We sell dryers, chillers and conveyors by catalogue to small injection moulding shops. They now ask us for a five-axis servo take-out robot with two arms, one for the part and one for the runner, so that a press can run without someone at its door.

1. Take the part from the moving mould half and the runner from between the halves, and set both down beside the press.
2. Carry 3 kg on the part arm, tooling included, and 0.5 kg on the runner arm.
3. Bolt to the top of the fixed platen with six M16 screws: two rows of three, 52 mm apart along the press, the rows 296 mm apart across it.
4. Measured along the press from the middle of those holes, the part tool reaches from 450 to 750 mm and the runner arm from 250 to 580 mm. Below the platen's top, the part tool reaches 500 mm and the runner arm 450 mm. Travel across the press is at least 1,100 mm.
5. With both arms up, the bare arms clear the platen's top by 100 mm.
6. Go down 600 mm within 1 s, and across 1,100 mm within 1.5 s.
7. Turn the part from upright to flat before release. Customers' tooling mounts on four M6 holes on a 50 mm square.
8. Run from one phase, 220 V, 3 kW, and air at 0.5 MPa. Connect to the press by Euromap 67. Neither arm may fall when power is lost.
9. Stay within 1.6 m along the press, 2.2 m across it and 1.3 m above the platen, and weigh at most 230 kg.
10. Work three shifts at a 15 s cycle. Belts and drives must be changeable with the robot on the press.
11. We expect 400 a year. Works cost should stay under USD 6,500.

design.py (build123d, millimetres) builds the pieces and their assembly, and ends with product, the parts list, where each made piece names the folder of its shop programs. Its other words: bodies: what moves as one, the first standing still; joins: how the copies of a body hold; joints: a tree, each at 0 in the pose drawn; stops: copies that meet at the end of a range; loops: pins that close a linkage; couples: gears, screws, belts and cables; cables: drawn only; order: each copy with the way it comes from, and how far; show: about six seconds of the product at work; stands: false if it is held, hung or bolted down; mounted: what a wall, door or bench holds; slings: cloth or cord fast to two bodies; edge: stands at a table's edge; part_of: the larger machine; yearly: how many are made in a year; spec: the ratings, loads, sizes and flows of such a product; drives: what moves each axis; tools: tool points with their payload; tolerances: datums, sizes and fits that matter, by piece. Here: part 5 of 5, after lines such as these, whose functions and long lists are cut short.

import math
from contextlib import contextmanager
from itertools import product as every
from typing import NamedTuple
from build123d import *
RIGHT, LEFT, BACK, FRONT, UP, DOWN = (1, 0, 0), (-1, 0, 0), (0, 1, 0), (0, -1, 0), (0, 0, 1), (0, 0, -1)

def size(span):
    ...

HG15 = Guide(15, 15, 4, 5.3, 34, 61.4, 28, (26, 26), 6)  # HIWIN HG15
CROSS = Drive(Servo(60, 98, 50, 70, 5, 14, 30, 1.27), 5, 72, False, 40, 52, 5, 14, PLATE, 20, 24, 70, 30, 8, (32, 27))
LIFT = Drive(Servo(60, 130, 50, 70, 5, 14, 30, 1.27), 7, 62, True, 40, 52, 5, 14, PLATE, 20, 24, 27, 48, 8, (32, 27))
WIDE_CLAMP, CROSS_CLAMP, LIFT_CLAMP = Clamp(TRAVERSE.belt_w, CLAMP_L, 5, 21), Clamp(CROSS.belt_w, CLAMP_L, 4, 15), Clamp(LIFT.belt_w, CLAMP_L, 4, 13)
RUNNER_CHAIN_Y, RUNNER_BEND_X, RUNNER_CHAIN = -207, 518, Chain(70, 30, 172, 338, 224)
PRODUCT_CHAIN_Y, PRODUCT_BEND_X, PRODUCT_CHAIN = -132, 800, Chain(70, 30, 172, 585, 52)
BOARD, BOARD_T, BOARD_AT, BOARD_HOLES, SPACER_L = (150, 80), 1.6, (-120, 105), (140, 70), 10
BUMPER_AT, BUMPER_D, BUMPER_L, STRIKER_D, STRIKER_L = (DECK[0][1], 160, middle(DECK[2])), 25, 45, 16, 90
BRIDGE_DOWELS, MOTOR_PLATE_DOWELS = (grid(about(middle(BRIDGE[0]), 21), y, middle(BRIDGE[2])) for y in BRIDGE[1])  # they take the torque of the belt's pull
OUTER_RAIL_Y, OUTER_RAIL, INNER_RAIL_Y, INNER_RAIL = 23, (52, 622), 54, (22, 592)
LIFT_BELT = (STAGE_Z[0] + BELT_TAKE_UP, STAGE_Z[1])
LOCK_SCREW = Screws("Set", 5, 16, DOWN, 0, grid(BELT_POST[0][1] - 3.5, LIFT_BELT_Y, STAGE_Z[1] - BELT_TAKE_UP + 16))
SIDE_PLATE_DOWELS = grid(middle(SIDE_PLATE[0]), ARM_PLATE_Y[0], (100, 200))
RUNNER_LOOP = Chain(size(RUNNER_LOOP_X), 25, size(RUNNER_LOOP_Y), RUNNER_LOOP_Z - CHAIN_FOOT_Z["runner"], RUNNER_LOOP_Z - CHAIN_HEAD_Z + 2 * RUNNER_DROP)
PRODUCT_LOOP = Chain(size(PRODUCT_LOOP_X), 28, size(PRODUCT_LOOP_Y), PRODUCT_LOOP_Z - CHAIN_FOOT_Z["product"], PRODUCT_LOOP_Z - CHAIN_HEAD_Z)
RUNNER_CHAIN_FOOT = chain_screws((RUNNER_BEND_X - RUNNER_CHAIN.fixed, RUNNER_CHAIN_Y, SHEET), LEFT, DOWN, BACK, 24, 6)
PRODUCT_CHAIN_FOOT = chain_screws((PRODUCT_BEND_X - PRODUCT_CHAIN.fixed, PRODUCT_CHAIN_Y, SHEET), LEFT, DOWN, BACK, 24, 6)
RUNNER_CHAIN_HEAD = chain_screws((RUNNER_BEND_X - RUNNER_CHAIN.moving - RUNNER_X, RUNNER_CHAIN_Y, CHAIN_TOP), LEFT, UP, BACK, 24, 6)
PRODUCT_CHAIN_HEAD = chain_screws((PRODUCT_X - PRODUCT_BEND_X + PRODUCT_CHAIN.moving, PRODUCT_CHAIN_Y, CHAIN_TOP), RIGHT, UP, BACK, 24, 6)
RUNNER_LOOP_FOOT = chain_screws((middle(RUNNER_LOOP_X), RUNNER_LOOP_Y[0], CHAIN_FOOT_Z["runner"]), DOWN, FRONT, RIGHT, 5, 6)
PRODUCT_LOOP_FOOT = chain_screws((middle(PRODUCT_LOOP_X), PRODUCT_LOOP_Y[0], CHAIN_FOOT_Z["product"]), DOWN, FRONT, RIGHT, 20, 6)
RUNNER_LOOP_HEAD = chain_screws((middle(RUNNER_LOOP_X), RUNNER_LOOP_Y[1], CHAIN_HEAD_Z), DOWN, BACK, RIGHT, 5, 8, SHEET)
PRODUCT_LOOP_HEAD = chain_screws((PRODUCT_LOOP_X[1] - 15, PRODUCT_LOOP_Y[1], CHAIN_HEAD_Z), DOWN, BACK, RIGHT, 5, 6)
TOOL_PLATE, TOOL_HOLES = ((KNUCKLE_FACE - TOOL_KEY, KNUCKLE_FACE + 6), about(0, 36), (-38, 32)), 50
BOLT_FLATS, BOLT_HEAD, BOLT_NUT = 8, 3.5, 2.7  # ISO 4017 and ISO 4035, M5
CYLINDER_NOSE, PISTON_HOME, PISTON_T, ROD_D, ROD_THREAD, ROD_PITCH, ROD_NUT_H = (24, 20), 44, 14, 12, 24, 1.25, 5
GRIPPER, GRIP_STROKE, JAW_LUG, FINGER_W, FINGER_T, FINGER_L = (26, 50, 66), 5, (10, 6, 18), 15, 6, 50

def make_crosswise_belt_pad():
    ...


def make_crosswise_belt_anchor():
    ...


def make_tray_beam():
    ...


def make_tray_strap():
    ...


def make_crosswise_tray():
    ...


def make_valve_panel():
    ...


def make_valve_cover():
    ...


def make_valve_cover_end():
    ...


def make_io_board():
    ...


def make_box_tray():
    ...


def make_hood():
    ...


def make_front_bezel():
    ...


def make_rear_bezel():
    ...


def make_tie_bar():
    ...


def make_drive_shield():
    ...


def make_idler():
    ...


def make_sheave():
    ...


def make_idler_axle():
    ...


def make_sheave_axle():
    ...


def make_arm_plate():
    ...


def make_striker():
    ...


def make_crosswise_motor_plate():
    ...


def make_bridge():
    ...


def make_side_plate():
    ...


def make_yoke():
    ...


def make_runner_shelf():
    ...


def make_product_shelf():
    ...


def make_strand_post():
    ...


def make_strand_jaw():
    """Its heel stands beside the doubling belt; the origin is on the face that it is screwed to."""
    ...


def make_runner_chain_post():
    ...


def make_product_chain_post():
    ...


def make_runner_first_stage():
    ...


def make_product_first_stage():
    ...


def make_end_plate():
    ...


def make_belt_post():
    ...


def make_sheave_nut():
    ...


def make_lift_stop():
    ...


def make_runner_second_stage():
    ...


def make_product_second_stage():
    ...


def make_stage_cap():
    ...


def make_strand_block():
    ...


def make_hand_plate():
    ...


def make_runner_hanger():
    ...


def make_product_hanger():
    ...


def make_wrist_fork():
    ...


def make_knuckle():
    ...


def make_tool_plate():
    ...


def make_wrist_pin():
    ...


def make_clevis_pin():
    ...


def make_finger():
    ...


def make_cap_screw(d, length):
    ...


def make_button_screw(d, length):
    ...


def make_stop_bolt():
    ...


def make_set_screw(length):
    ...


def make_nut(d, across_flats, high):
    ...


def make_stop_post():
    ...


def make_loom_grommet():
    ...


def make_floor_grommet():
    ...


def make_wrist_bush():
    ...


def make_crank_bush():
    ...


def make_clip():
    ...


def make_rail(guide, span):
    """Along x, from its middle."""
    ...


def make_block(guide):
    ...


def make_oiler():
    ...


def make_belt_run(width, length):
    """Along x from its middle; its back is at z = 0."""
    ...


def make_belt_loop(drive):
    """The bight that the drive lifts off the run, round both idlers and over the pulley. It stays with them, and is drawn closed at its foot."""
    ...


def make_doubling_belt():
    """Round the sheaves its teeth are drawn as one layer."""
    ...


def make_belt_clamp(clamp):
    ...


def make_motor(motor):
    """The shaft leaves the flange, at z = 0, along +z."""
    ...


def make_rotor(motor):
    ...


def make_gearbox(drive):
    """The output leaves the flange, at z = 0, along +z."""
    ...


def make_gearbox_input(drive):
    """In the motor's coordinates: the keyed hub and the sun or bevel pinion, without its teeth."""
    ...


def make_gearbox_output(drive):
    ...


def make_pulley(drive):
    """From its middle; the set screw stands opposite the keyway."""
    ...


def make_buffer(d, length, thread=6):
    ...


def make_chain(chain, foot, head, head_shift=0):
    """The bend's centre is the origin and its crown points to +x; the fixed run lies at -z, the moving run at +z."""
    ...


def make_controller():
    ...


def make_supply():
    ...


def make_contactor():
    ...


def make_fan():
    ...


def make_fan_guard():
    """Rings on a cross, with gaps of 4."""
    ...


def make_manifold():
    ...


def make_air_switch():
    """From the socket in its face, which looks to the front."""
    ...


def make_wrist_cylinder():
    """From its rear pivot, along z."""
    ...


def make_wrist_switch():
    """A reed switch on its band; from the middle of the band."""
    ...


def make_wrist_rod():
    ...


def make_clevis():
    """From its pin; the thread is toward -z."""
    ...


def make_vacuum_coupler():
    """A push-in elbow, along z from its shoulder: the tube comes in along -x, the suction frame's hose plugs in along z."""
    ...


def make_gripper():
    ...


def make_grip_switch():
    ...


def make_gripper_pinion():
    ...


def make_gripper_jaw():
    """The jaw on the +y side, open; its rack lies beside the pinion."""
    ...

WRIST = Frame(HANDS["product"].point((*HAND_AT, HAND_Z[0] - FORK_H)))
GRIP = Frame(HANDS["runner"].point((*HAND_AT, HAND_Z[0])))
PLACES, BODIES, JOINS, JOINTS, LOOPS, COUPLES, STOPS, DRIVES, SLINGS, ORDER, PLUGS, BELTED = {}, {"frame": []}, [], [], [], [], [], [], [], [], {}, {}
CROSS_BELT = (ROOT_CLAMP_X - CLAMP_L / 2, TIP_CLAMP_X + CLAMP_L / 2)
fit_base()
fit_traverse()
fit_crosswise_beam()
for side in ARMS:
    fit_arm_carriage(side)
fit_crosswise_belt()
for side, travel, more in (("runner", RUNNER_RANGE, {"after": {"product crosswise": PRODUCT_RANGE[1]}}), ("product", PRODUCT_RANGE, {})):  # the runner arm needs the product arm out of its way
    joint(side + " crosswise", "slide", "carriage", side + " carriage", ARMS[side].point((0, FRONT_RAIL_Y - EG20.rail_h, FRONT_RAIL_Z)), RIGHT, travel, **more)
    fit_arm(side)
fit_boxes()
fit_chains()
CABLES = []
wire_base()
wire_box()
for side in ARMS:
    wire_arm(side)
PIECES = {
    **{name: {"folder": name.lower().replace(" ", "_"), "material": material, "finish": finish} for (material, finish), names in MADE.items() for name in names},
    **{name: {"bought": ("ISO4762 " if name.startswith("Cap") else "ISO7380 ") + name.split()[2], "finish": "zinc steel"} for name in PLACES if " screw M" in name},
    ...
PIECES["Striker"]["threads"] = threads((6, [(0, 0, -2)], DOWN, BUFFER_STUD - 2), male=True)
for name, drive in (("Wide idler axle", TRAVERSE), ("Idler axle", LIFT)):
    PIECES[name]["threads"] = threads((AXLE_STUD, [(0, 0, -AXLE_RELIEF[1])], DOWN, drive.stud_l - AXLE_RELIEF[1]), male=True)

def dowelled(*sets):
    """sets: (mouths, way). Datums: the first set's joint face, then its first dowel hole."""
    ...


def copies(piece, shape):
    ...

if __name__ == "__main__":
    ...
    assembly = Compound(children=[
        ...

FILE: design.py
        PLACES["Striker"][0] * make_striker(),  # Striker-1
        *copies("Arm plate", make_arm_plate()),  # Arm plate
        *copies("Lift gearbox", make_gearbox(LIFT)),  # Lift gearbox
        *copies("Lift gearbox input", make_gearbox_input(LIFT)),  # Lift gearbox input
        *copies("Lift gearbox output", make_gearbox_output(LIFT)),  # Lift gearbox output
        *copies("Lift motor", make_motor(LIFT.motor)),  # Lift motor
        *copies("Lift rotor", make_rotor(LIFT.motor)),  # Lift rotor
        *copies("Pulley", make_pulley(LIFT)),  # Pulley
        *copies("Idler", make_idler()),  # Idler
        *copies("Idler axle", make_idler_axle()),  # Idler axle
        *copies("Lift belt loop", make_belt_loop(LIFT)),  # Lift belt loop
        *copies("Side plate", make_side_plate()),  # Side plate
        *copies("Crosswise motor plate", make_crosswise_motor_plate()),  # Crosswise motor plate
        *copies("Bridge", make_bridge()),  # Bridge
        *copies("Crosswise gearbox", make_gearbox(CROSS)),  # Crosswise gearbox
        *copies("Crosswise gearbox input", make_gearbox_input(CROSS)),  # Crosswise gearbox input
        *copies("Crosswise gearbox output", make_gearbox_output(CROSS)),  # Crosswise gearbox output
        *copies("Crosswise motor", make_motor(CROSS.motor)),  # Crosswise motor
        *copies("Crosswise rotor", make_rotor(CROSS.motor)),  # Crosswise rotor
        *copies("Crosswise belt loop", make_belt_loop(CROSS)),  # Crosswise belt loop
        PLACES["Arm bumper"][0] * make_buffer(BUMPER_D, BUMPER_L),  # Arm bumper-1
        PLACES["Crosswise belt pad"][0] * make_crosswise_belt_pad(),  # Crosswise belt pad-1
        PLACES["Crosswise belt anchor"][0] * make_crosswise_belt_anchor(),  # Crosswise belt anchor-1
        PLACES["Crosswise belt"][0] * make_belt_run(CROSS.belt_w, size(CROSS_BELT)),  # Crosswise belt-1
        *copies("Belt clamp", make_belt_clamp(CROSS_CLAMP)),  # Belt clamp
        PLACES["Runner first stage"][0] * make_runner_first_stage(),  # Runner first stage-1
        *copies("Arm rail", make_rail(HG15, OUTER_RAIL)),  # Arm rail
        *copies("Guide block 15", make_block(HG15)),  # Guide block 15
        *copies("Rail oiler", make_oiler()),  # Rail oiler
        *copies("Sheave nut", make_sheave_nut()),  # Sheave nut
        *copies("Sheave", make_sheave()),  # Sheave
        *copies("Sheave axle", make_sheave_axle()),  # Sheave axle
        *copies("Doubling belt", make_doubling_belt()),  # Doubling belt
        *copies("End plate", make_end_plate()),  # End plate
        *copies("Belt post", make_belt_post()),  # Belt post
        *copies("Belt post set screw", make_set_screw(LOCK_SCREW.length)),  # Belt post set screw
        *copies("Lift belt", make_belt_run(LIFT.belt_w, size(LIFT_BELT))),  # Lift belt
        *copies("Lift belt clamp", make_belt_clamp(LIFT_CLAMP)),  # Lift belt clamp
        *copies("Lift stop", make_lift_stop()),  # Lift stop
        *copies("Stop post", make_stop_post()),  # Stop post
        *copies("Strand block", make_strand_block()),  # Strand block
        PLACES["Runner second stage"][0] * make_runner_second_stage(),  # Runner second stage-1
        *copies("Strand jaw", make_strand_jaw()),  # Strand jaw
        *copies("Stage cap", make_stage_cap()),  # Stage cap
        *copies("Hand plate", make_hand_plate()),  # Hand plate
        PLACES["Gripper"][0] * make_gripper(),  # Gripper-1
        *copies("Gripper jaw", make_gripper_jaw()),  # Gripper jaw
        PLACES["Gripper pinion"][0] * make_gripper_pinion(),  # Gripper pinion-1
        PLACES["Grip switch"][0] * make_grip_switch(),  # Grip switch-1
        *copies("Finger", make_finger()),  # Finger
        PLACES["Runner shelf"][0] * make_runner_shelf(),  # Runner shelf-1
        *copies("Yoke", make_yoke()),  # Yoke
        *copies("Strand post", make_strand_post()),  # Strand post
        PLACES["Product first stage"][0] * make_product_first_stage(),  # Product first stage-1
        PLACES["Product second stage"][0] * make_product_second_stage(),  # Product second stage-1
        PLACES["Wrist fork"][0] * make_wrist_fork(),  # Wrist fork-1
        PLACES["Stop bolt"][0] * make_stop_bolt(),  # Stop bolt-1
        PLACES["Stop nut"][0] * make_nut(5, BOLT_FLATS, BOLT_NUT),  # Stop nut-1
        PLACES["Knuckle"][0] * make_knuckle(),  # Knuckle-1
        PLACES["Wrist bush"][0] * make_wrist_bush(),  # Wrist bush-1
        PLACES["Crank bush"][0] * make_crank_bush(),  # Crank bush-1
        PLACES["Tool plate"][0] * make_tool_plate(),  # Tool plate-1
        PLACES["Wrist cylinder"][0] * make_wrist_cylinder(),  # Wrist cylinder-1
        PLACES["Wrist rod"][0] * make_wrist_rod(),  # Wrist rod-1
        *copies("Wrist switch", make_wrist_switch()),  # Wrist switch
        PLACES["Rod nut"][0] * make_nut(10, 16, ROD_NUT_H),  # Rod nut-1
        PLACES["Clevis"][0] * make_clevis(),  # Clevis-1
        PLACES["Clevis pin"][0] * make_clevis_pin(),  # Clevis pin-1
        *copies("Wrist pin", make_wrist_pin()),  # Wrist pin
        *copies("Clip 8", make_clip()),  # Clip 8
        PLACES["Vacuum coupler"][0] * make_vacuum_coupler(),  # Vacuum coupler-1
        PLACES["Product shelf"][0] * make_product_shelf(),  # Product shelf-1
        PLACES["Box tray"][0] * make_box_tray(),  # Box tray-1
        PLACES["Floor grommet"][0] * make_floor_grommet(),  # Floor grommet-1
        PLACES["Power supply"][0] * make_supply(),  # Power supply-1
        PLACES["Contactor"][0] * make_contactor(),  # Contactor-1
        PLACES["Controller"][0] * make_controller(),  # Controller-1
        PLACES["Fan"][0] * make_fan(),  # Fan-1
        PLACES["Fan guard"][0] * make_fan_guard(),  # Fan guard-1
        PLACES["Hood"][0] * make_hood(),  # Hood-1
        PLACES["Earth nut"][0] * make_nut(5, 8, 4.7),  # Earth nut-1
        PLACES["Rear bezel"][0] * make_rear_bezel(),  # Rear bezel-1
        *copies("Tie bar", make_tie_bar()),  # Tie bar
        PLACES["Front bezel"][0] * make_front_bezel(),  # Front bezel-1
        PLACES["Drive shield"][0] * make_drive_shield(),  # Drive shield-1
        PLACES["Tray beam"][0] * make_tray_beam(),  # Tray beam-1
        *copies("Tray strap", make_tray_strap()),  # Tray strap
        PLACES["Crosswise tray"][0] * make_crosswise_tray(),  # Crosswise tray-1
        PLACES["Valve panel"][0] * make_valve_panel(),  # Valve panel-1
        *copies("Board spacer", make_nut(3, 5.5, SPACER_L)),  # Board spacer
        PLACES["IO board"][0] * make_io_board(),  # IO board-1
        PLACES["Valve manifold"][0] * make_manifold(),  # Valve manifold-1
        PLACES["Pressure switch"][0] * make_air_switch(),  # Pressure switch-1
        PLACES["Vacuum switch"][0] * make_air_switch(),  # Vacuum switch-1
        PLACES["Loom grommet"][0] * make_loom_grommet(),  # Loom grommet-1
        PLACES["Runner chain post"][0] * make_runner_chain_post(),  # Runner chain post-1
        PLACES["Product chain post"][0] * make_product_chain_post(),  # Product chain post-1
        PLACES["Runner hanger"][0] * make_runner_hanger(),  # Runner hanger-1
        PLACES["Product hanger"][0] * make_product_hanger(),  # Product hanger-1
        PLACES["Product chain"][0] * make_chain(PRODUCT_CHAIN, PRODUCT_CHAIN_FOOT, PRODUCT_CHAIN_HEAD),  # Product chain-1
        PLACES["Runner chain"][0] * make_chain(RUNNER_CHAIN, RUNNER_CHAIN_FOOT, RUNNER_CHAIN_HEAD),  # Runner chain-1
        PLACES["Runner lift chain"][0] * make_chain(RUNNER_LOOP, RUNNER_LOOP_FOOT, RUNNER_LOOP_HEAD),  # Runner lift chain-1
        PLACES["Product lift chain"][0] * make_chain(PRODUCT_LOOP, PRODUCT_LOOP_FOOT, PRODUCT_LOOP_HEAD, 15 - PRODUCT_LOOP.width / 2),  # Product lift chain-1
        PLACES["Valve cover"][0] * make_valve_cover(),  # Valve cover-1
        PLACES["Valve cover end"][0] * make_valve_cover_end(),  # Valve cover end-1
        *copies("Button screw M3x6 with lock patch", make_button_screw(3, 6)),  # Button screw M3x6 with lock patch
        *copies("Button screw M4x6 with lock patch", make_button_screw(4, 6)),  # Button screw M4x6 with lock patch
        *copies("Button screw M4x8 with lock patch", make_button_screw(4, 8)),  # Button screw M4x8 with lock patch
        *copies("Button screw M4x10 with lock patch", make_button_screw(4, 10)),  # Button screw M4x10 with lock patch
        *copies("Button screw M4x14", make_button_screw(4, 14)),  # Button screw M4x14
        *copies("Button screw M4x16", make_button_screw(4, 16)),  # Button screw M4x16
        *copies("Button screw M4x22", make_button_screw(4, 22)),  # Button screw M4x22
        *copies("Button screw M4x25", make_button_screw(4, 25)),  # Button screw M4x25
        *copies("Button screw M4x30", make_button_screw(4, 30)),  # Button screw M4x30
        *copies("Button screw M4x35", make_button_screw(4, 35)),  # Button screw M4x35
        *copies("Button screw M5x12 with lock patch", make_button_screw(5, 12)),  # Button screw M5x12 with lock patch
        *copies("Button screw M5x18", make_button_screw(5, 18)),  # Button screw M5x18
        *copies("Button screw M5x25", make_button_screw(5, 25)),  # Button screw M5x25
        *copies("Button screw M6x12 with lock patch", make_button_screw(6, 12)),  # Button screw M6x12 with lock patch
        *copies("Button screw M6x16 with lock patch", make_button_screw(6, 16)),  # Button screw M6x16 with lock patch
        *copies("Button screw M6x25", make_button_screw(6, 25)),  # Button screw M6x25
        *copies("Button screw M6x30", make_button_screw(6, 30)),  # Button screw M6x30
        *copies("Button screw M6x35", make_button_screw(6, 35)),  # Button screw M6x35
        *copies("Cap screw M3x10", make_cap_screw(3, 10)),  # Cap screw M3x10
        *copies("Cap screw M4x8 with lock patch", make_cap_screw(4, 8)),  # Cap screw M4x8 with lock patch
        *copies("Cap screw M4x12 with lock patch", make_cap_screw(4, 12)),  # Cap screw M4x12 with lock patch
        *copies("Cap screw M4x16", make_cap_screw(4, 16)),  # Cap screw M4x16
        *copies("Cap screw M4x35", make_cap_screw(4, 35)),  # Cap screw M4x35
        *copies("Cap screw M5x10 with lock patch", make_cap_screw(5, 10)),  # Cap screw M5x10 with lock patch
        *copies("Cap screw M5x12 with lock patch", make_cap_screw(5, 12)),  # Cap screw M5x12 with lock patch
        *copies("Cap screw M5x16", make_cap_screw(5, 16)),  # Cap screw M5x16
        *copies("Cap screw M5x18", make_cap_screw(5, 18)),  # Cap screw M5x18
        *copies("Cap screw M5x20", make_cap_screw(5, 20)),  # Cap screw M5x20
        *copies("Cap screw M5x25", make_cap_screw(5, 25)),  # Cap screw M5x25
        *copies("Cap screw M5x30", make_cap_screw(5, 30)),  # Cap screw M5x30
        *copies("Cap screw M5x50", make_cap_screw(5, 50)),  # Cap screw M5x50
        *copies("Cap screw M6x12 with lock patch", make_cap_screw(6, 12)),  # Cap screw M6x12 with lock patch
        *copies("Cap screw M6x16 with lock patch", make_cap_screw(6, 16)),  # Cap screw M6x16 with lock patch
        *copies("Cap screw M6x20", make_cap_screw(6, 20)),  # Cap screw M6x20
        *copies("Cap screw M6x25", make_cap_screw(6, 25)),  # Cap screw M6x25
        *copies("Cap screw M6x50", make_cap_screw(6, 50)),  # Cap screw M6x50
        *copies("Cap screw M8x16 with lock patch", make_cap_screw(8, 16)),  # Cap screw M8x16 with lock patch
        *copies("Cap screw M8x25", make_cap_screw(8, 25)),  # Cap screw M8x25
        *copies("Cap screw M8x40", make_cap_screw(8, 40)),  # Cap screw M8x40
    ])

product = {
    "name": "Five-axis servo take-out robot for injection moulding machines",
    "yearly": 400,
    "pieces": PIECES,
    "bodies": BODIES,
    "joins": JOINS,
    "joints": JOINTS,
    "loops": LOOPS,
    "stops": STOPS,
    "couples": COUPLES,
    "slings": SLINGS,
    "drives": DRIVES,
    "tools": [{"on": "Tool plate-1", "at": list(WRIST.point((TOOL_PLATE[0][1], 0, 0))), "payload_kg": 3},
              {"on": "Finger-1", "at": list(GRIP.point((0, GRIP_STROKE, -GRIPPER[2] - FINGER_L + 5))), "payload_kg": 0.5}],
    "cables": CABLES,
    "order": ORDER,
    "show": [{"move": {"product lift": -300, "runner lift": -288, "product crosswise": -150, "runner crosswise": 90}, "seconds": 0.9},
             {"move": {"product crosswise": -60, "runner crosswise": 20}, "seconds": 0.4},
             {"move": {"grip": GRIP_STROKE}, "seconds": 0.2},
             {"move": {"product crosswise": -220, "runner crosswise": 120}, "seconds": 0.5},
             {"move": {"product lift": 0, "runner lift": 0}, "seconds": 0.7},
             {"move": {"traverse": 800, "wrist": 90}, "seconds": 1.2},
             {"move": {"product lift": -220, "grip": 0}, "seconds": 0.6},
             {"move": {"product lift": 0}, "seconds": 0.5},
             {"move": {"traverse": 0, "wrist": 0, "product crosswise": 0, "runner crosswise": 0}, "seconds": 1.2}],
    "tolerances": {"Arm plate": dowelled((SIDE_PLATE_DOWELS, BACK), (BRIDGE_DOWELS, FRONT)), "Side plate": dowelled((SIDE_PLATE_DOWELS, FRONT)),
                   "Bridge": dowelled((BRIDGE_DOWELS, BACK), (MOTOR_PLATE_DOWELS, FRONT)), "Crosswise motor plate": dowelled((MOTOR_PLATE_DOWELS, BACK))},
    "stands": False,
    "mounted": ["Base foot-1"],
    "edge": [1, 0, 100],  # the mould opens beside the fixed platen
    "part_of": "injection moulding machine",
    "spec": {"grams": 200000,
             "volts": 220, "watts": 3000, "mates": [["Tool plate-1", f"holes {TOOL_HOLES}"]]},
}
